Hand-over after the visit to the regional flood and land survey authority.

They map river banks and dykes, and launch from yards and farm tracks where nothing can roll or be thrown. They want an electric flying wing drone that takes off and lands vertically and cruises on its wing. It goes to tender, so every line below will be checked at acceptance. We plan 300 a year, at a middle price.

- Payload is 0.5 to 1.2 kg, changed without ballast. Their usual camera weighs 0.8 kg. Its body is 126 mm wide, 92 mm long and 60 mm high, with a lens 62 mm across that reaches 30 mm below it and must see straight down.
- Take-off mass is 5.8 kg with that camera.
- Flight lasts at least one hour at 16 to 18 m/s. Their chargers serve 14.8 V packs.
- Full vertical thrust must be at least 1.5 times the weight, for gusts near buildings.
- The airframe must stand 3 g in cruise.
- Span is at most 2.6 m. Taken apart, each piece must lie on a van floor of 1.3 by 1.6 m.
- One person fits the wings, with one hand tool and no loose parts to drop in the grass.
- The motors must be made safe from outside with everything closed, without reaching through a rotor's disc.
- A short circuit in one motor's drive must leave the flight control and the other drives powered.
- It works in dry weather up to 35 °C, and must land on flat, bare ground without damage.

We build small unmanned aircraft by hand assembly. There is tooling money for the large outer parts, but beyond those only for one left-and-right pair of simple hard tools.

---

**What the numbers ask for**

At 5.8 kg the aircraft weighs 57 N, so the lift rotors must give at least 86 N. At 3 g the floor carries 35 N from a 1.2 kg payload and 50 N from a 1.7 kg battery. The outer wings hold about 23% of the area each, so 50 N on each covers 3 g up to 7.4 kg. That allowance turns out to be needed.

**Lifting and cruising with separate rotors**

Tilting the front rotors would save the cruise motor. But a lift propeller of 5.5 inch pitch must turn at 17 / 0.14 = 121 rev/s, or 7,300 rpm, before it pulls at all at 17 m/s, and the lift motors are rated for 7,000. I therefore fix four lift rotors and add one pusher of 10 inch pitch, which passes that point at about 4,000 rpm. Nothing tilts.

Each lift motor gives 33 N, 132 N in all. The rotors stand at x 60 and 912 mm from the nose, so their centre is at 486. The front discs end well ahead of the leading edge, and the rear ones begin about where the wing root ends. Their inner tips pass 196 mm from the centreline, and the pusher's blade reaches 190 mm, so the booms cannot come much further in.

In hover at 7.4 kg each rotor lifts 18 N. Ideal power is 18^1.5 / √(2 × 1.225 × 0.123) = 140 W, about 235 W at the shaft, or 0.43 N m at 5,200 rpm. The motor is rated at 0.35 N m and peaks at 0.7, and even with 0.5 kg of payload, at 6.7 kg, it needs 0.39, so hover must stay brief. At this efficiency the peak torque gives 18 × 0.7 / 0.43 = 29 N, so the rated 33 N needs a bench test. At a glide ratio of 10 the drag is 7.3 N. The pusher's blade must clear the ground, and the 53 mm of leg that this takes add 4 × 0.053 m × 0.016 m × 177 Pa × 1.1 = 0.7 N. The pusher then needs 8 N × 17 m/s / 0.7 = 194 W, or 0.37 N m at 5,000 rpm, and is rated at 0.5.

**A wing that comes apart at the boom**

A one-piece wing 2.35 m across does not fit the van. I split it outboard of each boom. Two carbon tubes, 16 x 14 and 12 x 10 mm, cross the body and enter sleeves in the wings. A moulded saddle on each side sits on both tubes and holds the boom.

The wing is swept, so its lift acts behind both tubes. A third tube, 12 x 11 mm, runs out along each wing. It bears up on a plywood rib 100 mm from the root and down on the root fence. With 50 N spread along it, the moment at the rib is 11.9 N m. A bonded doubler over the first 240 mm brings that to about 140 MPa, and the stress where the doubler ends is similar. The rib passes about 92 N to the rear cross tube, 143 mm outside the body: 13.2 N m / 88 mm³ = 150 MPa. That is modest for wrapped carbon, but the bonds need a load test.

The joint's middle screw locks the wing and does nothing else. A clip keeps it in the saddle, and the servo's plug mates as the wing slides on.

**Booms with thin walls**

The boom is an aluminium box, 25 x 22 mm with 0.7 mm walls. Its flat faces take the motor's screws square, and a 22 mm wide controller fits inside. Thrust on the front arm gives 33 N × 0.365 m = 12 N m at the saddle's screw hole, or 32 MPa. At the notch for the leads the moment is lower, but part of the top wall is gone, and the stress is about 37 MPa. Carbon box would be lighter, but aluminium carries off the controllers' heat.

Such walls cannot take screw preload across the hollow. Each motor screw is therefore tightened on a 21.5 mm spacer that passes the top wall and clamps the bottom wall to the leg socket. The two screws that hold the boom in its saddle are tightened on steel tubes. Turned nylon legs, 16 mm across, screw onto studs below.

**Two elevons steer it**

Each surface is 565 mm in span and about 75 mm deep. At 18 m/s and full throw the hinge moment is roughly 0.3 × 198 Pa × 0.042 m² × 0.075 m = 0.19 N m. The horn's lever falls from 31 to about 28 mm at full throw, so the servo's 20 mm arm needs at most 0.14 N m, against 0.35 rated. A tape along the upper skin is the hinge, so there are no pins to align.

**Foam outside, small runs inside**

Shells, hatch, wings, elevons and winglets are moulded foam. Ours weighs 150 g a litre, and a solid outer wing with its elevon, 3.6 litres, would weigh 540 g. Shells and wings are therefore skins of 3.6 mm with 4 mm ribs. The hollows open straight up or down, so the moulds need no side cores; a bonded panel closes each wing.

The one pair of hard tools goes to the saddles, which are the most complex plastic pieces and carry the booms. They have 1.6 mm walls, 1 mm ribs and 0.7° of draft in ASA, and their cross holes are drilled afterwards. Fences, cradles, pods, servo frames and horns are printed in ASA, which stands sun. Floor, deck, tabs and ribs are laser-cut plywood. Propeller nuts and the pusher's cap are turned aluminium.

**Payload, battery and balance**

One plywood floor carries camera, battery and power board. The camera sits ahead of the main tube and looks through a 66 mm hole. Strap slots at 23.3 mm pitch let the battery move forward, one step for each 0.15 kg of payload below 0.5 kg. I estimate the balance at x 479 with the usual camera. Changing from 0.5 to 1.2 kg moves it by about 20 mm.

**Power and leads**

The pack holds 14.8 V × 23 Ah = 340 Wh. All motors at their peak draw 4 × 46 + 55 = 239 A; the battery plug takes 400 A peak and 180 A lasting, and serves as the isolator. The board is to fuse each of the five controllers and both converters separately. Boom leads leave through one slot and run in a straight conduit of 19.3 mm bore, which passes their plugs. Servo leads have a 9.4 mm conduit. The pusher's controller lies in air drawn in at the belly and let out through the aluminium cap.

The safety switch is under the nose on the centreline. A hand from ahead passes between the front discs, which are 390 mm apart.

**Building and servicing it**

Floor, sleeves with the tubes fixed centrally in them, conduits and pusher mount are bonded into the lower shell, and the upper shell closes them in. Root ribs follow, then the electronics through the hatch. Saddles slide onto the tubes, the finished booms are lifted into them, and cradles close them from below. Wings, rotors, payload and hatch come last. A boom comes off with two screws once its leads are unplugged in the bay.

**Check against the brief**

- Payload 0.5 to 1.2 kg and camera fit: the camera fits, with 167 mm between the bay's walls for its 126. The balance is not shown: with 0.5 kg it moves aft to about x 488, and the neutral point, which must lie behind that, is to be worked out before the balance is tested.
- Take-off mass 5.8 kg: missed. I estimate 6.7 kg with the camera, plus 0.3 kg of cables. Dense foam is the main cause, and the aluminium booms add to it. To lose 7.0 − 5.8 = 1.2 kg the aircraft needs both a smaller pack and a lighter foam, with skins worked out anew for 3 g. Scaled to 6.2 kg with full payload, the hour below takes 290 Wh at 18 m/s, which saves only 1.7 × 50 / 340 = 0.25 kg; whether the foam, about 1.4 kg in all, can give up the other 0.95 kg and what the plug, fuses and converters add is still to be shown.
- One hour: narrowly missed at 18 m/s with full payload, by this estimate, and to be tested. With 85% of the pack, 39 Wh for two minutes of hover and 240 W in cruise, a 7.4 kg aircraft gets 250 / 240 h, or about 62 minutes at 17 m/s. At 18 m/s the same drag takes 240 × 18 / 17 = 254 W and leaves 59, so mass or drag must come down.
- 14.8 V: met.
- Thrust 1.5 times weight: not shown. The rating gives 132 N against 73 N at 7.4 kg, or 1.8. My estimate of 29 N a motor gives only 1.6, so it is to be tested at the pack's lowest voltage, and stronger motors fitted if it falls short.
- 3 g: the carbon tubes reach about 150 MPa, to be set against their maker's figure for strength; floor, bonds and foam are to be tested.
- Span 2.6 m: met, 2.35 m.
- Van floor: met. The body with booms takes 1.18 by 1.25 m with the blades at any angle, and each wing is shorter.
- Wings fitted by one person with one tool: met, as the tubes carry each wing while its one captive screw is turned. No loose parts: met. Nothing else would keep the two cross tubes from sliding out of the body once the wings are off, so both are bonded centrally into their body sleeves, though a broken one then no longer draws out.
- Made safe from outside: missed. The switch cuts the signals of all five controllers and is reached clear of the discs, but the controllers stay powered until the battery is unplugged under the hatch. A pull-out plug, reached from outside clear of the discs, must break the feed to all five; its place and weight are to be worked out.
- Short in one drive: not shown. Each drive's fuse must blow before the pack's own protection trips or the converters drop out, which is to be worked out. In hover, moreover, four rotors cannot hold the aircraft level with one stopped. The autopilot must therefore be set to stop the other three, and to keep every hover and transition inside an area cleared of people. Its radius is worked out for each site from height, speed, wind and the glide that the wing still allows. Whether their yards have room for it must be asked of the authority.
- 35 °C: to be tested, above all the lift motors and the controllers in the booms. How long the motors may hover above their rated torque must be worked out, and larger ones fitted if it is under two minutes.
- Landing without damage: to be tested. Nothing parks the pusher. On legs of 97 mm its blade would reach 38 mm below the feet, and would strike the ground if it stopped more than 53° from level. The legs are therefore 150 mm long, which leaves 53 − 38 = 15 mm of clearance, at the cost of mass and drag; their strength is to be tested.
- Middle price: not costed. At 300 a year the 23 printed pieces make 6,900 prints, to be priced before release. The booms' thin box must be a stock profile, as the tooling money covers no die for it.

The smaller pack, the lighter foam, the pull-out plug and the board's fuses and converters are not yet in the model that follows, and must all be there before its release.

design.py (build123d, millimetres) builds the pieces and their assembly, and ends with product, the parts list, where each made piece names the folder of its shop programs. Its other words: bodies: what moves as one, the first standing still; joins: how the copies of a body hold; joints: a tree, each at 0 in the pose drawn; stops: copies that meet at the end of a range; loops: pins that close a linkage; cables: drawn only; order: each copy with the way it comes from, and how far; show: about six seconds of the product at work; in_place: wound, tied or threaded where it sits; yearly: how many are made in a year; spec: the ratings, loads, sizes and flows of such a product; drives: what moves each axis; tools: tool points with their payload; balances: it walks, flies, swims or balances. Part 1 of 3:

FILE: design.py
"""VTOL flying wing: four lift rotors on two booms, one pusher, two elevons. x runs aft from the nose, y to the right wing."""

import functools
import math

from build123d import *


# Centre body. Ribs: y, leading edge, trailing edge, height above and depth below the chord, crest in % of the chord, half thickness at the tail
BODY_RIBS = [
    (0, -5, 774, 92, 71, 33, 40),
    (26, 0, 774, 91, 70, 33, 40),
    (50, 15, 771, 86, 67, 33, 13),
    (72, 43, 764, 78, 62, 33, 2),
    (92, 86, 754, 67, 54, 33, 2),
    (110, 144, 746, 53, 42, 32, 2),
    (134, 224, 734, 33, 24, 29, 2),
    (185, 253, 716, 29, 19, 27, 2),
    (245, 286, 699, 27, 17, 27, 2),
    (310, 323, 690, 25, 16, 27, 2),
    (370, 356, 691, 24, 16, 27, 2),
]
BELLY = (0.46, 0.6)  # deepest place and fullness of the underside
BODY_Y, TAIL_X = BODY_RIBS[-1][0], BODY_RIBS[0][2]
SEAM_Z, PUSHER_Z = 138, 152
SEAM = [(-100, SEAM_Z), (660, SEAM_Z), (690, 142), (720, 144), (748, PUSHER_Z), (900, PUSHER_Z)]  # the shells' seam climbs to the pusher's axis
HATCH_PLAN = [(76, 0), (83, 40), (104, 72), (146, 97), (237, 118), (337, 128), (467, 132), (554, 133), (594, 130), (620, 117), (631, 95), (637, 55), (640, 0)]
HATCH_SEAT, HATCH_SEAM_Z, HATCH_GAP, HATCH_DRAFT = 152, 182, 0.8, 6
HATCH_RIBS_X, HATCH_RIB_Z = (296, 482), 206
SKIN, HATCH_SKIN, RIB_T = 3.6, 4, 4
BODY_RIBS_Y, NOSE_KEEL_W = (185, 275), 20
BAY_PLAN = [(100, 56), (150, 74), (300, 90), (534, 90), (624, 68)]
BAY_FLOOR, BAY_CORNER, FRAME_T = 113, 12, 5
CHEEKS_X, CHEEK_T, CHEEK_Y = (398, 458), 12, 74.5  # they stand beside the battery and keep it from sliding sideways
FRAMES_X, PLUG_FRAME, BAY_LEDGE = (150, 215, 346, *CHEEKS_X, 584), (518, 10), 7  # the floor is bonded to the frames, to a thick one under the battery's plug, and to a ledge along the wall
INLET_X, INLET = 125, (24, 32)
TUNNEL_W = 44
PITOT_Z, PITOT_X, PITOT_D, PITOT_BLOCK, PITOT_BLOCK_X = 116, (-43, 54), 5, 12, (10, 50)
SWITCH_X, SWITCH_Z, SWITCH, SWITCH_BEZEL, SWITCH_BUTTON, SWITCH_TRAVEL = 192, 85, (12, 14), (15, 1.5), (8, 2.5), 1.5  # the safety switch, sunk into the belly
GRIP_X, LATCH_X, LATCH_Z, LATCH_BODY, LATCH_TRAVEL = 626, 643, 183, (44, 9, 13), 7
GRIP, GRIP_Z, LATCH_HANDLE, BOLT_D, BOLT_OUT = (21, 11), 199, 24, 3, 9
TONGUE_X, TONGUE_L = HATCH_PLAN[0][0] - 10, 42
STRAP_Y, STRAP_W, STRAP_T, STRAP_FOOT, STRAP_FREE, STRAP_LEAN, STRAP_R = -64, 17, 1, 22, 46, 52, 12

# Wing. Ribs: y, leading edge x and z, trailing edge x and z, height above and depth below the chord
WING_ROOT = (411.5, 380, 134, 714, 136, 26, 12)
WING_TIP = (1100, 765, 91, 941, 92, 13, 6)
WING_CREST, WING_EDGE = 0.27, 1.6
WING_BELLY = (0.35, 0.55)
PANEL_Y, PANEL_EDGES, PANEL_T, PANEL_LAND = (424, 1044), (9, 7), 3.5, 5  # the lower panel: its span, its distance from leading edge and hinge
WING_RIBS_Y, GATE_X, GATE_BOSS, GATE_SINK = (660, 790, 920), 690, 12, 2  # the wing is filled through a boss on its middle rib
VENT_AT, VENT_D = (690, 734), 6
STRAKE_Y, STRAKE_X, STRAKE_W, STRAKE_H = 824, (651, 707), 4, 4
HINGE_ENDS = ((668, 532), (875, 1097))
ELEVON_GAP, HINGE_GAP, ELEVON_BEVEL, ELEVON_TRIM, ELEVON_THROW = 3, 1.6, 40, 5, 25
TAPE_W, TAPE_T, TAPE_SINK = 19, 0.25, 0.8
HORN_ALONG, HORN_SCREW_X = 49, 30
HORN_EYE, HORN_SEAT, HORN_T = (6, -31), -11.5, 3
SERVO_AT, SERVO, SERVO_SHAFT_X, SERVO_ARM, ARM_T = (-62, -23), (30, 10, 30), 8, 20, 2.5
ROD_D, ROD_SIDE, ROD_LEG, ROD_BEND, KEEPER = 2, 5, 10, 3, (9.7, 1.3)
HORN_PLATE_T = 2
SERVO_MID, SERVO_LUGS, LUG_D, LUG_T = -4 - SERVO[2] / 2, ((-16, 18.5), (-16, -18.5), (11.5, 0)), 6, 1.5  # three lugs in the case's middle plane
SERVO_FRAME_X, SERVO_FRAME_W, SERVO_FRAME_T, SERVO_PILOT = (-21, 15), 44, 1.6, 1.8
# Winglet. Ribs: length along its bend, leading edge, trailing edge, thickness as a share of the wing tip's
WINGLET_FLAT, WINGLET_R, WINGLET_CANT = 24, 26, 76
WINGLET_RIBS = [(0, 765, 941, 1), (12, 771, 948, 0.95), (24, 778, 955, 0.9), (34, 786, 961, 0.85), (44, 796, 967, 0.8), (55, 807, 974, 0.74), (68, 822, 982, 0.66), (95, 859, 999, 0.52), (122, 896, 1016, 0.38), (146, 929, 1031, 0.26), (153, 946, 1036, 0.18)]
WINGLET_SCREW = (818, 1110)
WINGLET_CLAMP, WINGLET_SQUEEZE, WINGLET_SPACER_D, WINGLET_WASHER = 13, 0.5, 7, (12, 4.3, 1)  # from the tab's underside to the washer, which squeezes the foam until it meets a spacer

# Spars: x, tube, bore
SPAR_L, SLEEVE_END = 1039, 520  # the spars are bonded centrally in the body's sleeves, and end just short of the floors of the wings' sleeves
MAIN_SPAR, REAR_SPAR = (490, 16, 14), (600, 12, 10)
SPARS = (MAIN_SPAR, REAR_SPAR)
SPAR_PLAY, SLEEVE_WALL, GLUE = 0.3, 0.6, 0.1  # a sleeve stands SLEEVE_WALL proud of its spar
SLEEVES_FROM, SLEEVE_BEDS = (88, 72), (7, 4)  # the body's sleeves begin inside the bay's wall, and lie in beds of this width from end to end
BODY_SLEEVES_L, WING_SLEEVE_L = [BODY_Y - y for y in SLEEVES_FROM], SLEEVE_END - WING_ROOT[0]
WING_SPAR_D, WING_SPAR_BORE, WING_SPAR_ENDS = 12, 11, ((512, 414.5, 4), (780, 1032, 0.6))  # x, y, height above the panel
SPAR_DOUBLER = (10.9, 10, 240)  # bonded inside it, from its root to well past the spar rib
SPAR_RIB_X, SPAR_RIB_Y, SPAR_LEDGE = (472, 613), (511, 515), (16, 10)  # the wing's spar passes through this rib, and bears down on a ledge of the fence
ELEVON_ROD_D, ELEVON_ROD_ENDS = 3, ((709, 592), (893, 1085))
TAB, TAB_EYE, PLY = (20, 70, 4), 10, 2  # plywood tabs and sheet
LEAD_X, SERVO_SOCKET_AT = 618, (542, 123.5)  # the servo lead crosses the wing joint here, and ends in a socket at this y and z

# Booms. They stand square to the drooping wings
BOOM_Y, BOOM_CANT, BOOM_W, BOOM_H, BOOM_WALL, BOOM_R = 389, 3, 25, 22, 0.7, 1.2
MOTOR_X, BOOM_PAST = (60, 912), 26
LEG_D, LEG_L, LEG_R = 16, 150, 2  # long enough to keep the pusher's blade off the ground
LEG_THREAD, LEG_PITCH, LEG_STUD, STUD_IN_SOCKET, LEG_TAPPED, LEG_BORE = 5, 0.8, 20, 8.5, 14, (13, 120)
SOCKET, SOCKET_CORNER = (34, 27, 9), 5
SOCKET_BORE, SOCKET_WINDOW_D, SOCKET_WINDOWS = (6, 7.2), 8.5, ((-11.5, 0), (0, 8.2), (11.5, 0), (0, -8.2))
BOOM_Z = 117.156
# The aircraft is drawn round its body, and then raised until its feet stand on the ground
STAND = Pos(Z=(BOOM_H / 2 + SOCKET[2] + LEG_L - LEG_R) * math.cos(math.radians(BOOM_CANT)) + (LEG_D / 2 - LEG_R) * math.sin(math.radians(BOOM_CANT)) + LEG_R - BOOM_Z)
ALU, SEAT_D, SEAT_BORE, MOTOR_PCD = 1.52, 48, 17, 25  # motor base: four M3 on a 25 mm circle
LEAD_R, LEAD_HOLE, ESC_SCREW, PRINT_FIT, PRINT_WALL, LEAD_IN = 18.5, 8, 55, 0.2, 1.2, 0.4
MOTOR_SPACER, SPACER_HOLE = (5, 3.2, 21.5), 5.1  # each motor screw is tightened on a spacer that passes the boom's top wall and clamps its bottom wall to the leg's socket
SPACER_Z = BOOM_WALL - BOOM_H / 2
SEAT_Z = SPACER_Z + MOTOR_SPACER[2]  # the motor's seat lies on the spacers, just clear of the boom
BLOCK_IN, BLOCK_TENON, BLOCK_BEADS_X = 5, 8, (0, 20)  # the motor block reaches so far inward from the motor, and so far into the pod
ESC, ESC_HOLE_X, ESC_TAPPED = (44, 22, 10), 5, 6  # a lift controller, screwed up against the boom's top wall under its rotor
BOOM_SLOT_L, BOOM_SLOT_W, BOOM_SLOT_DEEP, BOOM_SLOT_R = 42, 10, 3, 4  # for the controllers' leads
NOSE_POD, NOSE_POD_Z = (24, 34), (-12.5, 21)
NOSE_POD_HOLLOW = [(5, 30.5, -11, 19, 6), (12, 29, -11, 19, 5), (22.5, 8, -3, 10, 3)]  # length, width, bottom, top, corner; its roof prints without support
TAIL_POD_ROOF = (50, 6, 8.2, 12.4)  # where its hollow closes
TAIL_POD = [(0, 33, -13, 16), (14, 33, -12, 17), (28, 30, -8, 17), (42, 23, -1, 16), (52, 12, 7, 14)]  # length, width, bottom, top
SADDLE_Y, SADDLE_SPINE_Y, SADDLE_SHOULDER = (372.2, 408.7), 385, 3  # inboard of the spine its top falls to the centre section's skin
SADDLE_TOP = [(362, 140), (372, 152), (398, 162), (440, 166), (485, 165), (540, 161), (600, 155), (660, 149), (704, 146)]
SADDLE_END = [(724, 141), (736, 133)]
WEDGE = [(338, 33, 131), (362, 17, 144), (370, 17, 145)]  # x, width on top, height
SADDLE_SCREWS = [(425, 75, 50), (673, 55, 32.5)]  # they hold the boom: x, length, height of its pad above the boom's axis
WING_SCREW, WING_SCREW_L = (525, BOOM_Y + 2, 164), 16  # the middle screw locks the wing and nothing else: where its pad lies
WING_TAB_Z, TAB_NUT, RETAINER, RETAINER_Z = 148, (4.4, 9, 0.8), (6, 0.5), 154  # it enters a flanged nut in the wing's tab, and a retainer keeps it in the saddle
SADDLE_WALL, SADDLE_RIB, SADDLE_DRAFT, SKIRT_X, SKIRT_Z = 1.6, 1, 0.7, (476, 640), 125
SADDLE_BOSS = (13, 10, 3)  # across its foot and its pad, and its height
SADDLE_BRIDGE = 24  # between the two ribs that carry each screw's pad
SADDLE_RIBS_X = (385, 470, 582, LEAD_X - 6.3, LEAD_X + 6.3, *(x + k * SADDLE_BRIDGE / 2 for x, _, _ in (*SADDLE_SCREWS, WING_SCREW) for k in (-1, 1)))  # they stand on the boom
# Straight conduits lead from the root ribs into the bay, one for a boom's leads and one for a servo's; each passes its plugs: x, tube, bore, inner end
BOOM_CONDUIT, SERVO_CONDUIT = (549, 20, 19.3, 85), (LEAD_X, 10, 9.4, 66)
CONDUITS = (BOOM_CONDUIT, SERVO_CONDUIT)
SADDLE_PORTS = [(SADDLE_Y[0], 1, SERVO_CONDUIT[2], SEAM_Z), (SADDLE_Y[1], -1, 13, SEAM_Z)]  # for the servo's plug and its socket: wall, way in, diameter, height
CRADLES, CRADLE_W, CRADLE_FLOOR, CRADLE_LIP, CRADLE_CHEEK = ((317, 455), (645, 761)), 35, 5.4, 22, 70
FENCE_Y, FENCE_X, FENCE_Z, FLANGE_Y, FLANGE_T = 409, (394, 696), (178, 174), 422, 1.4
FENCE_T, FENCE_BEAD, FENCE_NOSE = 1.5, (4.5, 2), (7, 14)  # its blade; the bead along its top: width, height; the nose in which it ends: width, length
FENCE_WINDOWS = [(439, 74, 24), (564, 48, 22), (642, 26, 7)]  # x, length, height
RIB_PROUD, ROOT_RIB_WINDOWS = 0.5, [(392, 32, 18), (458, 34, 26), (519, 28, 24), (576, 24, 20), (642, 26, 8)]  # x, length, height
SOCKET_3P, PLUG_3P = (11, 6, 15), (8, 2.8, 17)  # three-pole servo connector
M3_HOLE, M4_HOLE, PILOT_HOLE, WASHER_M3 = 3.4, 4.5, 2.3, 0.5
LIFT_WASHER, PUSHER_WASHER = (11, 6.4, 0.7), (15, 8.4, 0.8)  # serrated, DIN 6798 A
SCREW_TUBE, CRADLE_SQUEEZE = (4, 3.1), 0.3  # each saddle screw is tightened on a steel tube, once the cradle has given by so much
TAB_Y = BOOM_Y + 1.2  # where the leaning screws pass the tabs

# Motors: can diameter, can height, height to the dome's top, to the propeller's seat, hub thickness, shaft thread, its length
LIFT_MOTOR, PUSHER_MOTOR = (50, 37, 51, 61, 8, 6, 25), (48, 38, 48, 55, 14, 8, 27)
PEG_D, PEG_R, PEG_H = 3, 7.5, 3  # drive pegs under each propeller
MOTOR_BASE, CORE_Z, MOTOR_BEARING = 6, (11, 29), (13, 5, 4)  # bearings 695
LIFT_NUT, PUSHER_NUT = (22, 38), (18, 28)
NUT_DEPTH, NUT_PITCH, TOMMY_D, TOMMY_ABOVE = (18, 14), (1, 1.25), 2.5, 8
HUB, HUB_SCREW, PUSHER_HUB = (43, 22), 16.5, 26
# Blades: radius, chord, share of it ahead of the radial line, pitch angle, thickness, rise
LIFT_BLADE = [(17, 14, 0.5, 4, 5.5, 0), (28, 16, 0.5, 16, 4.5, -0.5), (42, 31, 0.52, 24, 3.6, -1), (58, 43, 0.5, 22, 3.2, -1), (83, 44, 0.5, 17, 2.8, 1), (117, 38, 0.52, 12, 2.4, 3.5), (154, 30, 0.55, 10, 2, 6.5), (182, 24, 0.55, 9, 1.6, 9), (193, 19, 0.42, 8, 1.3, 11.5), (198, 8, 0.05, 8, 1, 15.5)]
PUSHER_BLADE = [(9, 15, 0.5, 50, 8, 0), (24, 17, 0.5, 48, 6.5, 2), (45, 28, 0.48, 42, 5, 5), (70, 35, 0.46, 31, 4.2, 7), (100, 33, 0.44, 22, 3.3, 8.5), (130, 27, 0.42, 17, 2.5, 9), (160, 18, 0.38, 14, 1.8, 9.5), (180, 11, 0.25, 13, 1.3, 10), (190, 4, -0.4, 12, 0.8, 10)]
# Rotors: name, side, end of the boom, turning (1 anticlockwise from above), blade's angle at rest
ROTORS = [("front right", 1, 0, 1, -60), ("rear right", 1, 1, -1, 67), ("rear left", -1, 1, 1, -79), ("front left", -1, 0, -1, 20.5)]
PUSHER_REST = 18
MOUNT_D, MOUNT_X, MOUNT_WALL, MOUNT_END, MOUNT_TAB = 52, (748, 806), 1.6, 2.5, (18, 76, 2.5)
CAP_L, SPIGOT_L, CAP_SCREWS, CAP_SCREW_R, CAP_BOSS = MOUNT_X[1] - TAIL_X, 16, (-45, 45), MOUNT_D / 2, (15.5, 7)  # the cap's screws stand at these angles from below
CAP_WALL, CAP_EDGE, CAP_BORE, CAP_HOLE, OUTLETS, OUTLET_D = 1, 1, 12, 3.1, (-48, -16, 16, 48), 11

# In the bay
TRAY_Z = BAY_FLOOR + PLY
FLOOR_FROM, FLOOR_WINDOWS = 148, [(196, 24, 108), (235, 26, 60), (372, 34, 58), (428, 42, 58), (491, 20, 100), (552, 22, 70), (602, 20, 96)]  # x, length, width
SIDE_WINDOWS_X, SIDE_WINDOW_Y, SIDE_WINDOW = (370, 428, 488), 70, (34, 18)
BATTERY, BATTERY_X = (92, 146, 60), 428
BAND_W, BAND_T, BAND_Y, BAND_SLOT = 16, 1.2, 46, (1.6, 16.4)
# The balance is set by strapping the battery further forward in two rows of slots: as drawn for 0.5 to 1.2 kg of payload, one step for each 0.15 kg less
SLOT_PITCH = (BATTERY[0] + BAND_T) / 4
SLOTS_X = [BATTERY_X + (2 - k) * SLOT_PITCH for k in range(11)]
CAMERA, CAMERA_X, LENS = (92, 126, 60), SLOTS_X[8], (62, 30)
BOARD, BOARD_X, BOARD_CORNER, SPACER_H, POST_H = (92, 88, 1.6), 548, 4, 6, 28
BOARD_Z = TRAY_Z + SPACER_H
POST_HOLES, PLUG_HOLES = [(x, y) for x in (-18, 22) for y in (-23, 23)], [(-41, y) for y in (-26, 26)]  # the battery's plug stands between the front four
BOARD_HOLES = POST_HOLES + PLUG_HOLES
BOARD_NUT = (5.5, 2.4)  # ISO 4032 M3: across flats, height
BATTERY_PLUG_AT, PLUGS_AT = (-35, 0), [(-34, 37), (36, 37), (36, -37), (-34, -37), (1, 37)]
SIGNAL_PLUGS_X = (1, 16)  # supply and servo rail, to the autopilot
QS10, XT60 = (40, 18, 20, 20, 8.5), (16, 8, 12, 7.2, 4.5)  # length, width, height of each half, pitch, hole for its pin
DECK, DECK_X, DECK_Z = (52, 56), 550, BOARD_Z + BOARD[2] + POST_H
PILOT, PILOT_X, PILOT_PAD = (50, 38, 16), 549, (46, 28, 4)
GPS, GPS_X = (32, 12), 166  # in the nose, where its compass is far from the power leads
PUSHER_ESC, PUSHER_ESC_AT, ESC_BAND_W = (66, 32, 13), (535, 63), 10
RADIO, RECEIVER, RADIO_AT = (52, 10, 28), (40, 8, 18), (202, 68)
SENSOR, SENSOR_AT = (22, 20, 10), (166, 40)
MOTOR_LEAD_D, MOTOR_CORE_D, POWER_LEAD_D, BATTERY_LEAD_D, SIGNAL_D = 6, 2.2, 3.2, 6.5, 2

UP, DOWN = (Align.CENTER, Align.CENTER, Align.MIN), (Align.CENTER, Align.CENTER, Align.MAX)
CUT, KEEP = Mode.SUBTRACT, Mode.INTERSECT
SIDES = (1, -1)
STATIONS = [(1 - math.cos(0.8 * math.pi * k / 13)) / (1 - math.cos(0.8 * math.pi)) for k in range(14)]


def block(xs, ys, zs, mode=Mode.ADD, at=Location()):
    """A box between the given limits, in the frame at."""
    with Locations(at * Pos(sum(xs) / 2, sum(ys) / 2, sum(zs) / 2)):
        return Box(*(abs(b - a) for a, b in (xs, ys, zs)), mode=mode)


def about(middle, size):
    return middle - size / 2, middle + size / 2


def rod(d, a, b, mode=Mode.ADD):
    """A cylinder from point a to point b."""
    way = Vector(b) - Vector(a)
    with Locations(Plane(a, z_dir=way)):
        return Cylinder(d / 2, way.length, align=UP, mode=mode)


def mouth(d, at, inward):
    """Cuts a lead-in at the mouth of a bore."""
    with Locations(Plane(at, z_dir=inward)):
        return Cone(d / 2 + LEAD_IN, d / 2 - LEAD_IN, 2 * LEAD_IN, align=UP, mode=CUT)


def handed(side, place):
    """A place on the right side, or its image on the left."""
    plane = Plane(place)
    origin, x, z = (Vector(v.X, side * v.Y, v.Z) for v in (plane.origin, plane.x_dir, plane.z_dir))
    return Location(Plane(origin, x, z))


def point(place, x=0, y=0, z=0):
    return (place * Pos(x, y, z)).position


def way(place, x=0, y=0, z=0):
    return point(place, x, y, z) - place.position


def side_plane(y):
    """Sketches on it have x aft and z up, and are extruded toward the left."""
    return Plane.XZ.offset(-y)


def swell(t, crest, fullness=0.5):
    """An airfoil's side at t of its chord: 1 at the crest."""
    return (t / crest) ** fullness * (max(1 - t, 0) / (1 - crest)) ** (fullness * (1 - crest) / crest)


def airfoil(upper, lower):
    """A face from two rows of points that run aft from the leading edge."""
    points = [Vector(p) for p in (*upper[::-1], *lower[1:])]
    return Face(Wire([Edge.make_spline(points, parameters=list(range(len(points)))), Edge.make_line(points[-1], points[0])]))


def seam_z(x):
    return next(a + (b - a) * (x - x0) / (x1 - x0) for (x0, a), (x1, b) in zip(SEAM, SEAM[1:]) if x <= x1)


def closed(points, z):
    """A face between a curve through the points and the level z."""
    a, b = points[0], points[-1]
    rest = Wire.make_polygon([b, (b.X, b.Y, z), (a.X, a.Y, z), a], close=False)
    return Face(Wire([Edge.make_spline(points, parameters=list(range(len(points)))), *rest.edges()]))


def body_point(rib, t, up, proud=0):
    """On the upper (up = 1) or lower (-1) skin, at t of a rib's chord."""
    y, lead, trail, high, deep, crest, tail = rib
    side = (high + proud) * swell(t, crest / 100) if up > 0 else (deep + proud) * swell(t, *BELLY)
    edge = 2 * t + (tail - 2) * t**7 * (1 - 0.14 * t**20)
    return Vector(lead - proud + (trail - lead + proud) * t, y, SEAM_Z + (seam_z(trail) - SEAM_Z) * t + up * (side + edge))


def body_section(rib, proud=0):
    return airfoil(*([body_point(rib, t, up, proud) for t in STATIONS] for up in (1, -1)))


def faired(ribs):
    """Ribs from one side to the other, on the curve that a batten takes along the given ones."""
    rows = [(-ribs[1][0], *ribs[1][1:]), *ribs, tuple(2 * b - a for a, b in zip(*ribs[-2:]))]
    half = [[sum(w * v for w, v in zip(weights, column)) / 48 for column in zip(*rows[k : k + 4])] for k in range(len(rows) - 3) for weights in ((8, 32, 8, 0), (1, 23, 23, 1))] + [ribs[-1]]
    return [(-r[0], *r[1:]) for r in half[:0:-1]] + half


@functools.cache
def body_skin():
    with BuildPart() as skin:
        loft([body_section(rib) for rib in faired(BODY_RIBS)])
    return skin.part


@functools.cache
def body_lining(up):
    """The room inside one shell's skin, carried on past the seam"""
    sections = []
    for rib in faired(BODY_RIBS):
        inboard, row = Vector(0, -max(min(rib[0] / 10, 2.5), -2.5), 0), []
        for t in STATIONS[1:]:
            along = (body_point(rib, t, up) - body_point(rib, t - 0.002, up)).normalized()
            row.append(body_point(rib, t, up) + Vector(along.Z, 0, -along.X) * up * SKIN + inboard)
        sections.append(closed(row, SEAM_Z - up * 25))
    with BuildPart() as room:
        loft(sections)
        block((0, MOUNT_X[0] - RIB_T), about(0, 2 * (BODY_Y - RIB_T)), (0, 300), KEEP)
    return room.part


@functools.cache
def below_seam():
    with BuildPart() as below:
        with BuildSketch(Plane.XZ):
            Polygon((SEAM[0][0], 0), (SEAM[-1][0], 0), *SEAM[::-1], align=None)
        extrude(amount=500, both=True)
    return below.part


def hatch_outline(out, z):
    """The hatch's plan at height z, grown by out."""
    front, back, half = HATCH_PLAN[0][0], HATCH_PLAN[-1][0], max(y for _, y in HATCH_PLAN)
    steps = [0]
    for a, b in zip(HATCH_PLAN, HATCH_PLAN[1:]):
        steps.append(steps[-1] + math.dist(a, b))
    points = [Vector(front - out + (x - front) * (1 + 2 * out / (back - front)), y * (1 + out / half), z) for x, y in HATCH_PLAN]
    right = Edge.make_spline(points, tangents=[(0, 1, 0), (0, -1, 0)], parameters=steps, scale=False)
    return Face(Wire([right, right.mirror(Plane.XZ)]))


def hatch_lean(z):
    return (z - HATCH_SEAM_Z) * math.tan(math.radians(HATCH_DRAFT))


@functools.cache
def hatch_well(out=0, floor=HATCH_SEAT):
    """The drafted well that the hatch sits in."""
    with BuildPart() as well:
        loft([hatch_outline(out + hatch_lean(z), z) for z in (floor, 280)], ruled=True)
    return well.part


def bay_plan(inset=0):
    with BuildSketch() as plan:
        Polygon(*((x, -y) for x, y in BAY_PLAN), *BAY_PLAN[::-1], align=None)
        fillet(plan.vertices(), BAY_CORNER)
        if inset:
            offset(amount=-inset)
    return plan.sketch


@functools.cache
def body_ribs():
    """The plan of the walls that meet in the seam: bay wall, ribs, and the beds of the sleeves and of the saddles' tabs"""
    with BuildSketch() as plan:
        add(bay_plan(-RIB_T))
        for (x, _, _), width in zip(SPARS, SLEEVE_BEDS):
            with Locations((x, 0)):
                Rectangle(width, 2 * BODY_Y)
        add(bay_plan(), mode=CUT)
        for side in SIDES:
            with Locations(*((TAIL_X / 2, side * y) for y in BODY_RIBS_Y)):
                Rectangle(TAIL_X, RIB_T)
            with Locations((SADDLE_SCREWS[0][0], side * BODY_Y)):
                Rectangle(TAB[0] / 2, 2 * (BODY_Y - TAB_Y - TAB_EYE + TAB[1]))
    return plan.sketch


def shared_hollows():
    """What is sunk into both shells from the seam: sleeves, conduits, the pusher mount's seat and the air's way to it."""
    for x, d, _ in SPARS:
        rod(d + 2 * (SLEEVE_WALL + GLUE), (x, -SPAR_L / 2, SEAM_Z), (x, SPAR_L / 2, SEAM_Z))
    for x, d, _, y in CONDUITS:
        for side in SIDES:
            rod(d + 2 * GLUE, (x, side * (y - 12), SEAM_Z), (x, side * SADDLE_Y[0], SEAM_Z))
    rod(MOUNT_D + 2 * GLUE, (MOUNT_X[0], 0, PUSHER_Z), (MOTOR_X[1], 0, PUSHER_Z))
    rod(TUNNEL_W, (MOUNT_X[0] - RIB_T - 1, 0, PUSHER_Z), (MOUNT_X[0], 0, PUSHER_Z))


def cheeks(play=0):
    """The plan of the battery's side stops"""
    with BuildSketch() as plan:
        with Locations(*((x, side * (CHEEK_Y + BAY_PLAN[2][1] + 1) / 2) for x in CHEEKS_X for side in SIDES)):
            Rectangle(CHEEK_T + 2 * play, BAY_PLAN[2][1] + 1 - CHEEK_Y + 2 * play)
    return plan.sketch


def floor_bearers():
    """The plan of the frames and the ledge that carry the floor"""
    with BuildSketch() as plan:
        add(bay_plan(-1))
        add(bay_plan(BAY_LEDGE), mode=CUT)
        Rectangle(2 * FRAMES_X[1], BODY_Y, mode=CUT)
        for x, thick in (*((x, FRAME_T) for x in FRAMES_X), PLUG_FRAME):
            with Locations((x, 0)):
                Rectangle(thick, BODY_Y)
        add(bay_plan(-1), mode=KEEP)
    return plan.sketch


@functools.cache
def lower_hollows():
    """All that is sunk into the lower shell from above"""
    top, back = PUSHER_Z + 5, BAY_PLAN[-1][0]
    with BuildPart() as room:
        add(body_lining(-1))
        extrude(body_ribs(), 200, dir=(0, 0, 1), mode=CUT)
        extrude(floor_bearers(), BAY_FLOOR, dir=(0, 0, 1), mode=CUT)
        extrude(cheeks(), 200, dir=(0, 0, 1), mode=CUT)
        rod(SWITCH_BEZEL[0] + 1 + 2 * SKIN, (SWITCH_X, 0, 0), (SWITCH_X, 0, SWITCH_Z + 8), CUT)
        rod(SWITCH[0] + 2 * GLUE, (SWITCH_X, 0, SWITCH_Z), (SWITCH_X, 0, BAY_FLOOR))
        block((0, BAY_PLAN[0][0] - 1), about(0, NOSE_KEEL_W), (0, PITOT_Z + PITOT_BLOCK), CUT)
        with BuildSketch(Plane.XY.offset(BAY_FLOOR)):
            with Locations((CAMERA_X, 0)):
                Circle(LENS[0] / 2 + 3)
            with Locations((INLET_X, 0)):
                RectangleRounded(*INLET, 6)
        extrude(amount=-55)
        block((back - 1, back + 2 * RIB_T), about(0, TUNNEL_W), (BAY_FLOOR + 1, top))
        block((PITOT_BLOCK_X[1], BAY_PLAN[0][0] + 1), about(0, PITOT_BLOCK), (PITOT_Z - 4, top))
        block(about(MOUNT_X[0] + MOUNT_TAB[0] / 2, MOUNT_TAB[0] + 2 * GLUE), about(0, MOUNT_TAB[1] + 1), (PUSHER_Z - MOUNT_TAB[2], top))
        for side in SIDES:
            block((SLOTS_X[-1], SLOTS_X[0]), about(side * BAND_Y, BAND_W + 4), (BAY_FLOOR - 3, top))
        shared_hollows()
    return room.part


@functools.cache
def upper_hollows():
    """All that is sunk into the upper shell from below"""
    low, back = SEAM_Z - 5, BAY_PLAN[-1][0]
    with BuildPart() as room:
        add(body_lining(1))
        extrude(body_ribs(), 250, dir=(0, 0, 1), mode=CUT)
        add(hatch_well(HATCH_GAP + SKIN, HATCH_SEAT - SKIN), mode=CUT)
        block((LATCH_X - 8, LATCH_X + LATCH_BODY[0] + LATCH_TRAVEL + RIB_T), about(0, LATCH_BODY[1] + 2 * RIB_T), (LATCH_Z - 4 - SKIN, 250), CUT)
        block((TONGUE_X, HATCH_PLAN[0][0]), about(0, TAB[0] + 8), (HATCH_SEAT + TAB[2] + 0.2, 250), CUT)
        extrude(Pos(Z=low) * bay_plan(), HATCH_SEAT - low, dir=(0, 0, 1))
        block((back - 1, back + 2 * RIB_T), about(0, TUNNEL_W), (low, HATCH_SEAT - SKIN))
        block((TONGUE_X - 2, HATCH_PLAN[0][0] + 12), about(0, TAB[0] + 2), (low, HATCH_SEAT + TAB[2] + 0.2))
        for side in SIDES:
            block(about(SADDLE_SCREWS[0][0], TAB[0] + 2 * GLUE), (side * (TAB_Y + TAB_EYE - TAB[1] - 1), side * SADDLE_Y[0]), (low, SEAM_Z + TAB[2] + GLUE))
        shared_hollows()
    return room.part


@functools.cache
def lower_outside():
    with BuildPart() as body:
        add(body_skin())
        block((0, PITOT_BLOCK_X[1]), about(0, PITOT_BLOCK + 2 * GLUE), (90, PITOT_Z + PITOT_BLOCK / 2), CUT)
        rod(SWITCH_BEZEL[0] + 1, (SWITCH_X, 0, 0), (SWITCH_X, 0, SWITCH_Z), CUT)
    return body.part


@functools.cache
def upper_outside():
    with BuildPart() as body:
        add(body_skin())
        add(hatch_well(HATCH_GAP), mode=CUT)
        block((LATCH_X - 8, LATCH_X + LATCH_BODY[0] + LATCH_TRAVEL), about(0, LATCH_BODY[1] + 2 * GLUE), (LATCH_Z - 4, 220), CUT)
    return body.part


def make_lower_shell():
    with BuildPart() as shell:
        add(lower_outside())
        add(below_seam(), mode=KEEP)
        add(lower_hollows(), mode=CUT)
    return shell.part


def make_upper_shell():
    with BuildPart() as shell:
        add(upper_outside())
        add(below_seam(), mode=CUT)
        add(upper_hollows(), mode=CUT)
    return shell.part


STRAP_AT = Pos(HATCH_PLAN[-2][0] - 5, STRAP_Y, HATCH_SEAT + 6)


@functools.cache
def hatch_hollows():
    """All that is sunk into the hatch from below"""
    with BuildPart() as room:
        extrude(hatch_outline(hatch_lean(HATCH_SEAT) - HATCH_SKIN, HATCH_SEAT - 5), 100, dir=(0, 0, 1))
        add(Pos(Z=SKIN - HATCH_SKIN) * body_lining(1), mode=KEEP)
        block((GRIP_X - 8 - FRAME_T, TAIL_X), about(0, 12 + 2 * FRAME_T), (LATCH_Z - 5 - FRAME_T, 300), CUT)
        block((0, TONGUE_X + TONGUE_L), about(0, TAB[0] / 2), (0, 300), CUT)
        block((-FRAME_T - STRAP_T, 20), about(0, STRAP_W + 2 * FRAME_T), (-20, 100), CUT, STRAP_AT)
        for x in HATCH_RIBS_X:
            block(about(x, FRAME_T), about(0, BODY_Y), (HATCH_RIB_Z, 300), CUT)
        block((TONGUE_X, TONGUE_X + TONGUE_L + 1), about(0, TAB[0] + 2 * GLUE), (HATCH_SEAT - 5, HATCH_SEAT + TAB[2]))
        block((-STRAP_T, 10), about(0, STRAP_W + 1), (-11, 60), at=STRAP_AT)
    return room.part


@functools.cache
def hatch_outside():
    with BuildPart() as hatch:
        add(body_skin())
        block((GRIP_X - 8, LATCH_X + 5), about(0, 12 + 2 * GLUE), (LATCH_Z - 5, 220), CUT)
    return hatch.part


def make_hatch():
    with BuildPart() as hatch:
        add(hatch_outside())
        add(hatch_well(), mode=KEEP)
        add(hatch_hollows(), mode=CUT)
    return hatch.part


def wing_rib(y):
    share = (y - WING_ROOT[0]) / (WING_TIP[0] - WING_ROOT[0])
    return [a + (b - a) * share for a, b in zip(WING_ROOT, WING_TIP)]


def wing_skin_at(x, y):
    """The points of the upper and the lower skin above a place in plan."""
    _, lead, lead_z, trail, trail_z, high, deep = wing_rib(y)
    t = max((x - lead) / (trail - lead), 0)
    z = lead_z + (trail_z - lead_z) * t
    return Vector(x, y, z + high * swell(t, WING_CREST) + WING_EDGE * t), Vector(x, y, z - deep * swell(t, *WING_BELLY) - WING_EDGE * t)


def wing_section(y, proud=0):
    _, lead, _, trail, *_ = wing_rib(y)
    upper, lower = zip(*(wing_skin_at(lead + (trail - lead) * t, y) for t in STATIONS))
    grown = lambda row, up: [p + Vector(proud * (t - (1 - t) ** 12), 0, up * proud * min(1, 6 * math.sqrt(t))) for p, t in zip(row, STATIONS)]
    return airfoil(grown(upper, 1), grown(lower, -1))


@functools.cache
def wing_skin():
    with BuildPart() as skin:
        loft([wing_section(WING_ROOT[0]), wing_section(WING_TIP[0])], ruled=True)
    return skin.part


def hinge_frame():
    """On the right elevon's hinge line, at the horn: x aft along the skin, y along the hinge."""
    inner, outer = (wing_skin_at(*end)[0] for end in HINGE_ENDS)
    along, middle = (outer - inner).normalized(), (inner + outer) / 2
    aft = wing_skin_at(middle.X + 9, middle.Y)[0] - wing_skin_at(middle.X - 9, middle.Y)[0]
    up = aft.cross(along).normalized()
    return Location(Plane(inner + along * HORN_ALONG - up * TAPE_SINK, along.cross(up), up)), (outer - inner).length


def lying(a, b):
    """A frame at a whose x runs to b and whose y is level."""
    x = (b - a).normalized()
    return Location(Plane(a, x, x.cross(Vector(0, 0, 1).cross(x))))


HINGE, HINGE_L = hinge_frame()
TAPE_Y = (6 - HORN_ALONG, HINGE_L - HORN_ALONG - 6)
TRIMMED = HINGE * Rot(Y=-ELEVON_TRIM)
SERVO_PLACE = Location(Plane(point(HINGE, SERVO_AT[0], 0, SERVO_AT[1]), way(HINGE, y=1).cross(Vector(0, 0, 1)), way(HINGE, y=1)))
SERVO_FRAME = SERVO_PLACE * Pos(0, -SERVO[1] / 2 - SERVO_FRAME_T, SERVO_MID) * Rot(X=-90)  # its z points down, away from the foam
WING_SPAR_A, WING_SPAR_B = (wing_skin_at(x, y)[1] + Vector(0, 0, PANEL_T + lift + WING_SPAR_D / 2) for x, y, lift in WING_SPAR_ENDS)
ELEVON_ROD_A, ELEVON_ROD_B = (wing_skin_at(*end)[1] + Vector(0, 0, ELEVON_ROD_D / 2 + 0.8) for end in ELEVON_ROD_ENDS)
WING_GATE = wing_skin_at(GATE_X, WING_RIBS_Y[1])[0] - Vector(0, 0, 10)
DROOP = math.degrees(math.atan2(WING_ROOT[2] - WING_TIP[2], WING_TIP[0] - WING_ROOT[0]))
TIP_TWIST = math.degrees(math.atan2(WING_TIP[4] - WING_TIP[2], WING_TIP[3] - WING_TIP[1]))
TIP_TAB = Pos(*WINGLET_SCREW, WING_TIP[2] - 2) * Rot(X=-DROOP) * Rot(Z=180)
WING_LEAD = [(LEAD_X, WING_ROOT[0] - 2), (LEAD_X, SERVO_SOCKET_AT[0] - SOCKET_3P[2])]


def groove(d, a, b, mode=Mode.ADD, past=1):
    """A round-bottomed groove for a tube from a to b, open to the underside."""
    along, place = (b - a).length, lying(a, b)
    with BuildSketch(Plane(place * Pos(X=-past) * Rot(Y=90))) as section:
        with Locations((17, 0)):
            SlotCenterToCenter(34, d + 2 * GLUE)
    extrude(section.sketch, along + 2 * past, mode=mode)


def frame_face(xs, ys):
    """A rectangle in the plane that the servo's frame is bonded on."""
    return Face(Wire.make_polygon([point(SERVO_FRAME, x, y) for x, y in ((xs[0], ys[0]), (xs[1], ys[0]), (xs[1], ys[1]), (xs[0], ys[1]))]))


def servo_pockets(mode, above=0, ahead=0):
    """Run straight up from below to the floor that the servo's frame lies on: one for its case, one for its arm, one for its plug."""
    front = SERVO_SHAFT_X - SERVO[0] - 1 - ahead
    for xs, ys in (((front, SERVO_FRAME_X[1] + 1), about(0, SERVO_FRAME_W + 3)), ((front, 22), (SERVO_MID - 9, SERVO_MID + 6))):
        extrude(Pos(Z=above) * frame_face(xs, ys), 30 + above, dir=(0, 0, -1), mode=mode)
    y, z = SERVO_SOCKET_AT
    block(about(LEAD_X, SOCKET_3P[0] + 3), (y - SOCKET_3P[2] - 3, y + 26), (z - 30, z + SOCKET_3P[1] / 2 + above), mode)


def hinge_x(y):
    a, b = point(HINGE), point(HINGE, y=HINGE_L)
    return a.X + (b.X - a.X) * (y - a.Y) / (b.Y - a.Y)


def aft_of_hinge(gap, ys):
    """The plan of all that lies behind the hinge line."""
    return Face(Wire.make_polygon([(hinge_x(ys[0]) + gap, ys[0], 50), (1100, ys[0], 50), (1100, ys[1], 50), (hinge_x(ys[1]) + gap, ys[1], 50)]))


def panel_plan(inset=0):
    ys = (PANEL_Y[0] + inset, PANEL_Y[1] - inset)
    front, back = ([(x(y), y, 70) for y in ys] for x in (lambda y: wing_rib(y)[1] + PANEL_EDGES[0] + inset, lambda y: hinge_x(y) - PANEL_EDGES[1] - inset))
    return Face(Wire.make_polygon([*back, *front[::-1]]))


@functools.cache
def under_wing_skin(which, lift):
    """All that lies under the wing's upper (0) or lower (1) skin, once that is lifted."""
    sections = []
    for y, lead, _, trail, *_ in (WING_ROOT, WING_TIP):
        sections.append(closed([wing_skin_at(lead + (trail - lead) * t, y)[which] + Vector(0, 0, lift) for t in STATIONS[1:]], 60))
    with BuildPart() as under:
        loft(sections, ruled=True)
    return under.part


@functools.cache
def wing_hollows():
    """All that is sunk into the wing from below: cells between ribs, the panel's rebate, and the beds of tubes, tabs, servo and lead"""
    root, spar_end = WING_ROOT[0], SLEEVE_END + 2 * GLUE
    tab_end = WING_SCREW[1] - TAB_EYE + TAB[1]
    with BuildPart() as rebate:
        extrude(panel_plan(-GLUE), 100, dir=(0, 0, 1))
        add(under_wing_skin(1, PANEL_T + GLUE / 2), mode=KEEP)
    with BuildPart() as web:
        block((-30, 800), about(0, RIB_T), (-70, 70), at=lying(WING_SPAR_A, WING_SPAR_B))
        block((0, 1000), (SPAR_RIB_Y[0] - GLUE, spar_end), (0, 300), CUT)
    with BuildPart() as room:
        extrude(panel_plan(PANEL_LAND), 100, dir=(0, 0, 1))
        add(under_wing_skin(0, -SKIN), mode=KEEP)
        for ys in (*(about(y, RIB_T) for y in WING_RIBS_Y), (SPAR_RIB_Y[1] + GLUE, spar_end + RIB_T + 1)):
            block((0, 1000), ys, (0, 200), CUT)
        add(web.part, mode=CUT)
        block(about(LEAD_X, 2 * RIB_T), (spar_end, SERVO_SOCKET_AT[0]), (0, 200), CUT)
        block(about(WING_SCREW[0], TAB[0] / 2), (root, tab_end), (0, 200), CUT)
        extrude(Pos(Z=-1) * frame_face((SERVO_FRAME_X[0] - 10, SERVO_FRAME_X[1]), about(0, SERVO_FRAME_W)), 60, dir=(0, 0, 1), mode=CUT)
        rod(GATE_BOSS, WING_GATE, WING_GATE + Vector(0, 0, 20), CUT)
        rod(VENT_D + 1, WING_GATE, WING_GATE - Vector(0, 0, 30))
        add(rebate.part)
        for x, d, _ in SPARS:
            groove(d + 2 * SLEEVE_WALL, Vector(x, root - 50, SEAM_Z), Vector(x, spar_end, SEAM_Z), past=0)
        groove(WING_SPAR_D, WING_SPAR_A, WING_SPAR_B)
        block((MAIN_SPAR[0], WING_SCREW[0] + 3), (root - 50, FLANGE_Y), (100, SEAM_Z - 1))
        groove(4, *(Vector(x, y, wing_lead_z(y)) for x, y in WING_LEAD))
        servo_pockets(Mode.ADD, ahead=9)
        block(about(WING_SCREW[0], TAB[0] + 2 * GLUE), (root - 50, tab_end + 1), (100, WING_TAB_Z + TAB[2]))
        block(about(LEAD_X, 10), (root - 50, root + 8), (100, SEAM_Z + 1.5))
        block(about(0, TAB[0] + 2 * GLUE), (-TAB_EYE, TAB[1] - TAB_EYE + 1), (-20, TAB[2]), at=TIP_TAB)
    return room.part


def tape_recess():
    block(about(0, TAPE_W + 1), (TAPE_Y[0] - 1, TAPE_Y[1] + 1), (0, 6), CUT, HINGE)


@functools.cache
def wing_outside():
    with BuildPart() as wing:
        add(wing_skin())
        front, back = (wing_skin_at(x, STRAKE_Y)[0] for x in STRAKE_X)
        with BuildSketch(Plane(lying(front, back) * Pos(Z=-2))):
            with Locations(((back - front).length / 2, 0)):
                SlotOverall((back - front).length, STRAKE_W + 1)
        extrude(amount=STRAKE_H + 2, taper=8)
        extrude(aft_of_hinge(-HINGE_GAP / 2, (HINGE_ENDS[0][1] - ELEVON_GAP, WING_TIP[0] + 5)), 150, mode=CUT)
        tape_recess()
    return wing.part


@functools.cache
def make_right_wing():
    with BuildPart() as wing:
        add(wing_outside())
        add(wing_hollows(), mode=CUT)
        rod(VENT_D, WING_GATE, WING_GATE + Vector(0, 0, GATE_SINK), CUT)
    return wing.part


@functools.cache
def panel_blank():
    with BuildPart() as blank:
        extrude(panel_plan(), 100, dir=(0, 0, 1))
        servo_pockets(CUT, above=10)
    return blank.part


@functools.cache
def make_right_panel():
    """Closes the wing's cells from below"""
    with BuildPart() as panel:
        add(panel_blank())
        add(under_wing_skin(1, PANEL_T), mode=KEEP)
        add(under_wing_skin(1, 0), mode=CUT)
        rod(VENT_D, (*VENT_AT, 0), (*VENT_AT, SEAM_Z), CUT)
    return panel.part


def make_left_panel():
    return mirror(make_right_panel(), Plane.XZ)


def wing_lead_z(y):
    return SEAM_Z - 2 - (y - WING_ROOT[0]) * math.tan(math.radians(6))


def make_left_wing():
    return mirror(make_right_wing(), Plane.XZ)


@functools.cache
def make_right_elevon():
    """In the wing's frame, level with it."""
    with BuildPart() as elevon:
        add(wing_skin())
        extrude(aft_of_hinge(HINGE_GAP / 2, (HINGE_ENDS[0][1], HINGE_ENDS[1][1])), 150, mode=KEEP)
        with BuildSketch(Plane(HINGE * Pos(Y=HINGE_L + 50) * Rot(X=90))):
            Polygon((-5, -2), (0.8, -2), (0.8 + 30 * math.tan(math.radians(ELEVON_BEVEL)), -32), (-5, -32), align=None)
        extrude(amount=HINGE_L + 200, mode=CUT)
        tape_recess()
        block((5, HORN_SCREW_X + 9.5), about(0, 15), (-30, HORN_SEAT), CUT, HINGE)
        block(about(HORN_SCREW_X, 17), about(0, 15), (0, 6), CUT, HINGE)
        rod(M3_HOLE, point(HINGE, HORN_SCREW_X, 0, 5), point(HINGE, HORN_SCREW_X, 0, -20), CUT)
        groove(ELEVON_ROD_D, ELEVON_ROD_A, ELEVON_ROD_B, CUT)
    return elevon.part


def make_left_elevon():
    return mirror(make_right_elevon(), Plane.XZ)


def winglet_station(run):
    """Rise of the winglet's chord above the wing tip's: y, z and the angle there."""
    start, flat = math.radians(-DROOP), min(run, WINGLET_FLAT)
    angle = min(start + (run - flat) / WINGLET_R, math.radians(WINGLET_CANT))
    rest = run - flat - (angle - start) * WINGLET_R
    y = flat * math.cos(start) + WINGLET_R * (math.sin(angle) - math.sin(start)) + rest * math.cos(angle)
    z = flat * math.sin(start) + WINGLET_R * (math.cos(start) - math.cos(angle)) + rest * math.sin(angle)
    return y, z, angle if run else 0


def winglet_chord(run, x):
    y, z, _ = winglet_station(run)
    return Vector(x, WING_TIP[0] + y, WING_TIP[2] + z + (x - WING_TIP[1]) * math.tan(math.radians(TIP_TWIST)))


def winglet_section(run, lead, trail, share):
    angle = winglet_station(run)[2]
    normal = Vector(0, -math.sin(angle), math.cos(angle))
    aft = (winglet_chord(run, trail) - winglet_chord(run, lead)).normalized()
    normal = (normal - aft * normal.dot(aft)).normalized() if run else normal
    chord = [winglet_chord(run, lead + (trail - lead) * t) for t in STATIONS]
    upper = [p + normal * (WING_TIP[5] * share * swell(t, WING_CREST) + WING_EDGE * t) for p, t in zip(chord, STATIONS)]
    lower = [p - normal * (WING_TIP[6] * share * swell(t, *WING_BELLY) + WING_EDGE * t) for p, t in zip(chord, STATIONS)]
    return airfoil(upper, lower)


@functools.cache
def winglet_outside():
    with BuildPart() as winglet:
        loft([winglet_section(*rib) for rib in WINGLET_RIBS])
        rod(WINGLET_SPACER_D + 2 * GLUE, point(TIP_TAB), point(TIP_TAB, z=30), CUT)
        rod(WINGLET_WASHER[0] + 1, point(TIP_TAB, z=WINGLET_CLAMP + WINGLET_SQUEEZE), point(TIP_TAB, z=30), CUT)
    return winglet.part


def winglet_bed():
    """For the tab at the wing's tip"""
    with BuildPart() as bed:
        block(about(0, TAB[0] + 2 * GLUE), (-TAB_EYE - 0.5, 20), (-15, TAB[2]), at=TIP_TAB)
    return bed.part


@functools.cache
def make_right_winglet():
    with BuildPart() as winglet:
        add(winglet_outside())
        add(winglet_bed(), mode=CUT)
    return winglet.part


def make_left_winglet():
    return mirror(make_right_winglet(), Plane.XZ)


def make_hinge_tape():
    rise = Vector(TAPE_W / 2, 0).rotate(Axis.Z, ELEVON_TRIM)
    with BuildPart() as tape:
        with BuildSketch(Plane.XZ):
            Polygon((-TAPE_W / 2, 0), (0, 0), (rise.X, rise.Y), (rise.X, rise.Y + TAPE_T), (0, TAPE_T), (-TAPE_W / 2, TAPE_T), align=None)
        extrude(amount=(TAPE_Y[1] - TAPE_Y[0]) / 2, both=True)
    return tape.part

def make_horn():
    """In the hinge's frame, under the elevon"""
    foot = HORN_SEAT - HORN_T
    with BuildPart() as horn:
        block((HORN_SCREW_X - 14, HORN_SCREW_X + 9), about(0, 14), (foot, HORN_SEAT))
        with BuildSketch(Plane.XZ):
            Polygon((HORN_SCREW_X - 14, foot), (HORN_EYE[0] - 2.8, HORN_EYE[1] + 2.8), (HORN_EYE[0] + 1.6, HORN_EYE[1] - 3.6), (HORN_SCREW_X, foot - 8), (HORN_SCREW_X, foot), align=None)
            with Locations(HORN_EYE):
                Circle(4)
                Circle(ROD_D / 2 + 0.1, mode=CUT)
        extrude(amount=ARM_T / 2, both=True)
        rod(7.5, (HORN_SCREW_X, 0, foot), (HORN_SCREW_X, 0, foot - 8))
        rod(PILOT_HOLE, (HORN_SCREW_X, 0, HORN_SEAT), (HORN_SCREW_X, 0, foot - 8), CUT)
    return horn.part


def make_horn_plate():
    with BuildPart() as plate:
        with BuildSketch():
            RectangleRounded(16, 14, 3)
            Circle(1.6, mode=CUT)
        extrude(amount=HORN_PLATE_T)
    return plate.part


def make_servo_case():
    with BuildPart() as case:
        block((SERVO_SHAFT_X - SERVO[0], SERVO_SHAFT_X), about(0, SERVO[1]), (-SERVO[2] - 4, -4))
        fillet(case.edges().filter_by(Axis.Z), 1)
        rod(9, (0, 0, -4), (0, 0, -2))
        rod(5.1, (0, 0, -10), (0, 0, -2), CUT)
        with BuildSketch(Plane.XZ):
            for x, z in SERVO_LUGS:
                with Locations((x, SERVO_MID + z)):
                    Rectangle(LUG_D + 2 * (z == 0), LUG_D + 2 * (z != 0))
                    Circle(1.2, mode=CUT)
        extrude(amount=LUG_T / 2, both=True)
    return case.part


def make_servo_frame():
    """Bonded to the foam; the servo lies on it, and is screwed to its three bosses"""
    with BuildPart() as frame:
        with BuildSketch():
            with Locations((sum(SERVO_FRAME_X) / 2, 0)):
                RectangleRounded(SERVO_FRAME_X[1] - SERVO_FRAME_X[0], SERVO_FRAME_W, 3)
        extrude(amount=SERVO_FRAME_T)
        with Locations(*SERVO_LUGS):
            Cylinder(LUG_D / 2, SERVO_FRAME_T + (SERVO[1] - LUG_T) / 2, align=UP)
            Hole(SERVO_PILOT / 2)
    return frame.part


def make_servo_arm():
    with BuildPart() as arm:
        with BuildSketch():
            Polygon((0, -4), (SERVO_ARM, -3), (SERVO_ARM, 3), (0, 4), align=None)
            Circle(4.2)
            with Locations((SERVO_ARM, 0)):
                Circle(3.2)
                Circle(ROD_D / 2 + 0.05, mode=CUT)
        extrude(amount=ARM_T / 2, both=True)
        rod(5, (0, 0, -9.9), (0, 0, 2.5))
    return arm.part


ARM_PLACE = SERVO_PLACE * Rot(Z=90)
ARM_EYE, HORN_PIN = point(ARM_PLACE, SERVO_ARM), point(TRIMMED, HORN_EYE[0], 0, HORN_EYE[1])
ROD_L = (HORN_PIN - ARM_EYE).length
ROD_PLACE = Location(Plane(ARM_EYE, HORN_PIN - ARM_EYE, way(HINGE, y=1)))


def servo_angle(elevon):
    """How far the servo turns from where it stands to move its elevon by so much."""
    horn = point(ARM_PLACE.inverse() * TRIMMED * Rot(Y=elevon), HORN_EYE[0], 0, HORN_EYE[1])
    reach = math.hypot(horn.X, horn.Y)
    return math.degrees(math.atan2(horn.Y, horn.X) + math.acos((reach**2 + SERVO_ARM**2 - ROD_L**2) / (2 * reach * SERVO_ARM)))


def make_pushrod():
    with BuildPart() as wire:
        with BuildLine() as path:
            FilletPolyline((0, 0, ROD_SIDE - ROD_LEG), (0, 0, ROD_SIDE), (ROD_L, 0, ROD_SIDE), (ROD_L, 0, ROD_SIDE - ROD_LEG), radius=ROD_BEND)
        with BuildSketch(Plane.XY.offset(ROD_SIDE - ROD_LEG)):
            Circle(ROD_D / 2)
        sweep(path=path.line)
    return wire.part


def ring(outside, bore, length):
    with BuildPart() as piece:
        with BuildSketch():
            Circle(outside / 2)
            Circle(bore / 2, mode=CUT)
        extrude(amount=length)
    return piece.part


def make_spar(spar):
    with BuildPart() as tube:
        add(ring(*spar[1:], SPAR_L))
        chamfer(tube.edges().filter_by(GeomType.CIRCLE).group_by(SortBy.RADIUS)[-1], 0.3)
    return tube.part


def make_sleeve(spar, length, play=SPAR_PLAY):
    """The wings' sleeves slide on the spars; the body's are bonded to them, with play for the glue only."""
    return ring(spar[1] + 2 * SLEEVE_WALL, spar[1] + play, length)


def make_conduit(conduit):
    _, outside, bore, start = conduit
    return ring(outside, bore, BODY_Y - start)


def make_tab():
    """Pins saddle, wing and winglet"""
    with BuildPart() as tab:
        with BuildSketch():
            with Locations((0, TAB[1] / 2 - TAB_EYE)):
                RectangleRounded(*TAB[:2], 3)
            Circle(M4_HOLE / 2, mode=CUT)
        extrude(amount=TAB[2])
    return tab.part


def make_tab_nut():
    """Its flange lies under the tab, at z = 0"""
    with BuildPart() as nut:
        Cylinder(TAB_NUT[0] / 2, TAB[2], align=UP)
        Cylinder(TAB_NUT[1] / 2, TAB_NUT[2], align=DOWN)
        Hole(1.5)
    return nut.part


def make_tongue():
    with BuildPart() as tongue:
        with BuildSketch():
            with Locations((TONGUE_L / 2, 0)):
                RectangleRounded(TONGUE_L, TAB[0], 5)
        extrude(amount=TAB[2])
    return tongue.part


def make_root_rib():
    """Closes the centre section; drawn flat, with y up."""
    with BuildPart() as rib:
        with BuildSketch():
            add(side_plane(BODY_Y).to_local_coords(body_section(BODY_RIBS[-1], RIB_PROUD)))
            for x, d, _ in SPARS:
                with Locations((x, SEAM_Z)):
                    Circle(d / 2 + SPAR_PLAY, mode=CUT)
            for x, _, bore, _ in CONDUITS:
                with Locations((x, SEAM_Z)):
                    Circle(bore / 2, mode=CUT)
            for x, length, high in ROOT_RIB_WINDOWS:
                with Locations((x, SEAM_Z + 2.5)):
                    SlotOverall(length, high, mode=CUT)
            with Locations((SADDLE_SCREWS[0][0], SEAM_Z + TAB[2] / 2)):
                Rectangle(TAB[0] + 0.3, TAB[2] + 0.3, mode=CUT)
        extrude(amount=PLY, dir=(0, 0, 1))
    return rib.part


def make_spar_rib():
    """Hands the lift from the wing's spar to the two sleeves; drawn flat, with y up"""
    xs = [SPAR_RIB_X[0] + (SPAR_RIB_X[1] - SPAR_RIB_X[0]) * k / 8 for k in range(9)]
    top = [(x, min(wing_skin_at(x, y)[0].Z for y in SPAR_RIB_Y) - SKIN - 2 * GLUE) for x in xs]
    bottom = [(x, max(wing_skin_at(x, y)[1].Z for y in SPAR_RIB_Y) + PANEL_T + GLUE) for x in xs]
    run = WING_SPAR_B - WING_SPAR_A
    near, far = (WING_SPAR_A + run * (y - WING_SPAR_A.Y) / run.Y for y in SPAR_RIB_Y)
    with BuildPart() as rib:
        with BuildSketch():
            with BuildLine():
                Spline(*bottom)
                Spline(*top)
                Line(bottom[0], top[0])
                Line(bottom[-1], top[-1])
            make_face()
            for x, d, _ in SPARS:
                with Locations((x, SEAM_Z + 10)):
                    SlotCenterToCenter(20, d + 2 * (SLEEVE_WALL + GLUE), rotation=90, mode=CUT)
            with Locations(((near.X + far.X) / 2, (near.Z + far.Z) / 2)):
                SlotOverall(WING_SPAR_D * run.length / run.Y + far.X - near.X + 2 * GLUE, WING_SPAR_D + 1.5 * GLUE, rotation=math.degrees(math.atan2(run.Z, run.X)), mode=CUT)
        extrude(amount=SPAR_RIB_Y[1] - SPAR_RIB_Y[0], dir=(0, 0, 1))
    return rib.part


BOOM = Pos(0, BOOM_Y, BOOM_Z) * Rot(X=-BOOM_CANT)
SADDLE_PADS = [*(BOOM * Pos(x, 0, pad) for x, _, pad in SADDLE_SCREWS), Pos(*WING_SCREW)]


def saddle_profile(y, inset, drop):
    top = [Vector(x + inset * (z < 155 and x < 400), y, z - inset - drop) for x, z in SADDLE_TOP]
    end = [(x - inset, y, z - inset - drop) for x, z in SADDLE_END]
    rest = Wire.make_polygon([top[-1], *end, (end[-1][0] + 1, y, BOOM_Z), (top[0].X - 1, y, BOOM_Z), top[0]], close=False)
    return Face(Wire([Edge.make_spline(top, parameters=[x for x, _ in SADDLE_TOP]), *rest.edges()]))


def drafted(xs, ys, z, rise, mode, closing=1):
    """A block on a rectangle at height z, with the saddle's draft."""
    with BuildSketch(Plane.XY.offset(z)) as base:
        with Locations((sum(xs) / 2, sum(ys) / 2)):
            Rectangle(xs[1] - xs[0], ys[1] - ys[0])
    extrude(base.sketch, rise, taper=closing * SADDLE_DRAFT, mode=mode)


@functools.cache
def saddle_outside(inset=0):
    """Wedge and spine, down to the mould's parting; with an inset, the room inside their wall."""
    (inner, outer), middle, skirt = (SADDLE_Y[0] + inset, SADDLE_Y[1] - inset), sum(SADDLE_Y) / 2, WEDGE[0][2] - 1 - inset
    with BuildPart() as body:
        loft([saddle_profile(y, inset, drop) for y, drop in ((SADDLE_Y[0] - 0.5, SADDLE_SHOULDER), (SADDLE_SPINE_Y, 0), (SADDLE_Y[1] + 1, 0))], ruled=True)
        for x, top, high in WEDGE:
            with BuildSketch(Plane.YZ.offset(x + inset)):
                crown = [(middle + side * (top / 2 - inset), high - inset) for side in SIDES]
                Polygon((inner - 0.5, BOOM_Z), (outer + 0.5, BOOM_Z), (outer + 0.5, skirt), *crown, (inner - 0.5, skirt), align=None)
        loft(ruled=True)
        drafted((WEDGE[0][0] + inset, 800), (inner, outer), SKIRT_Z, 60, KEEP)
    return body.part
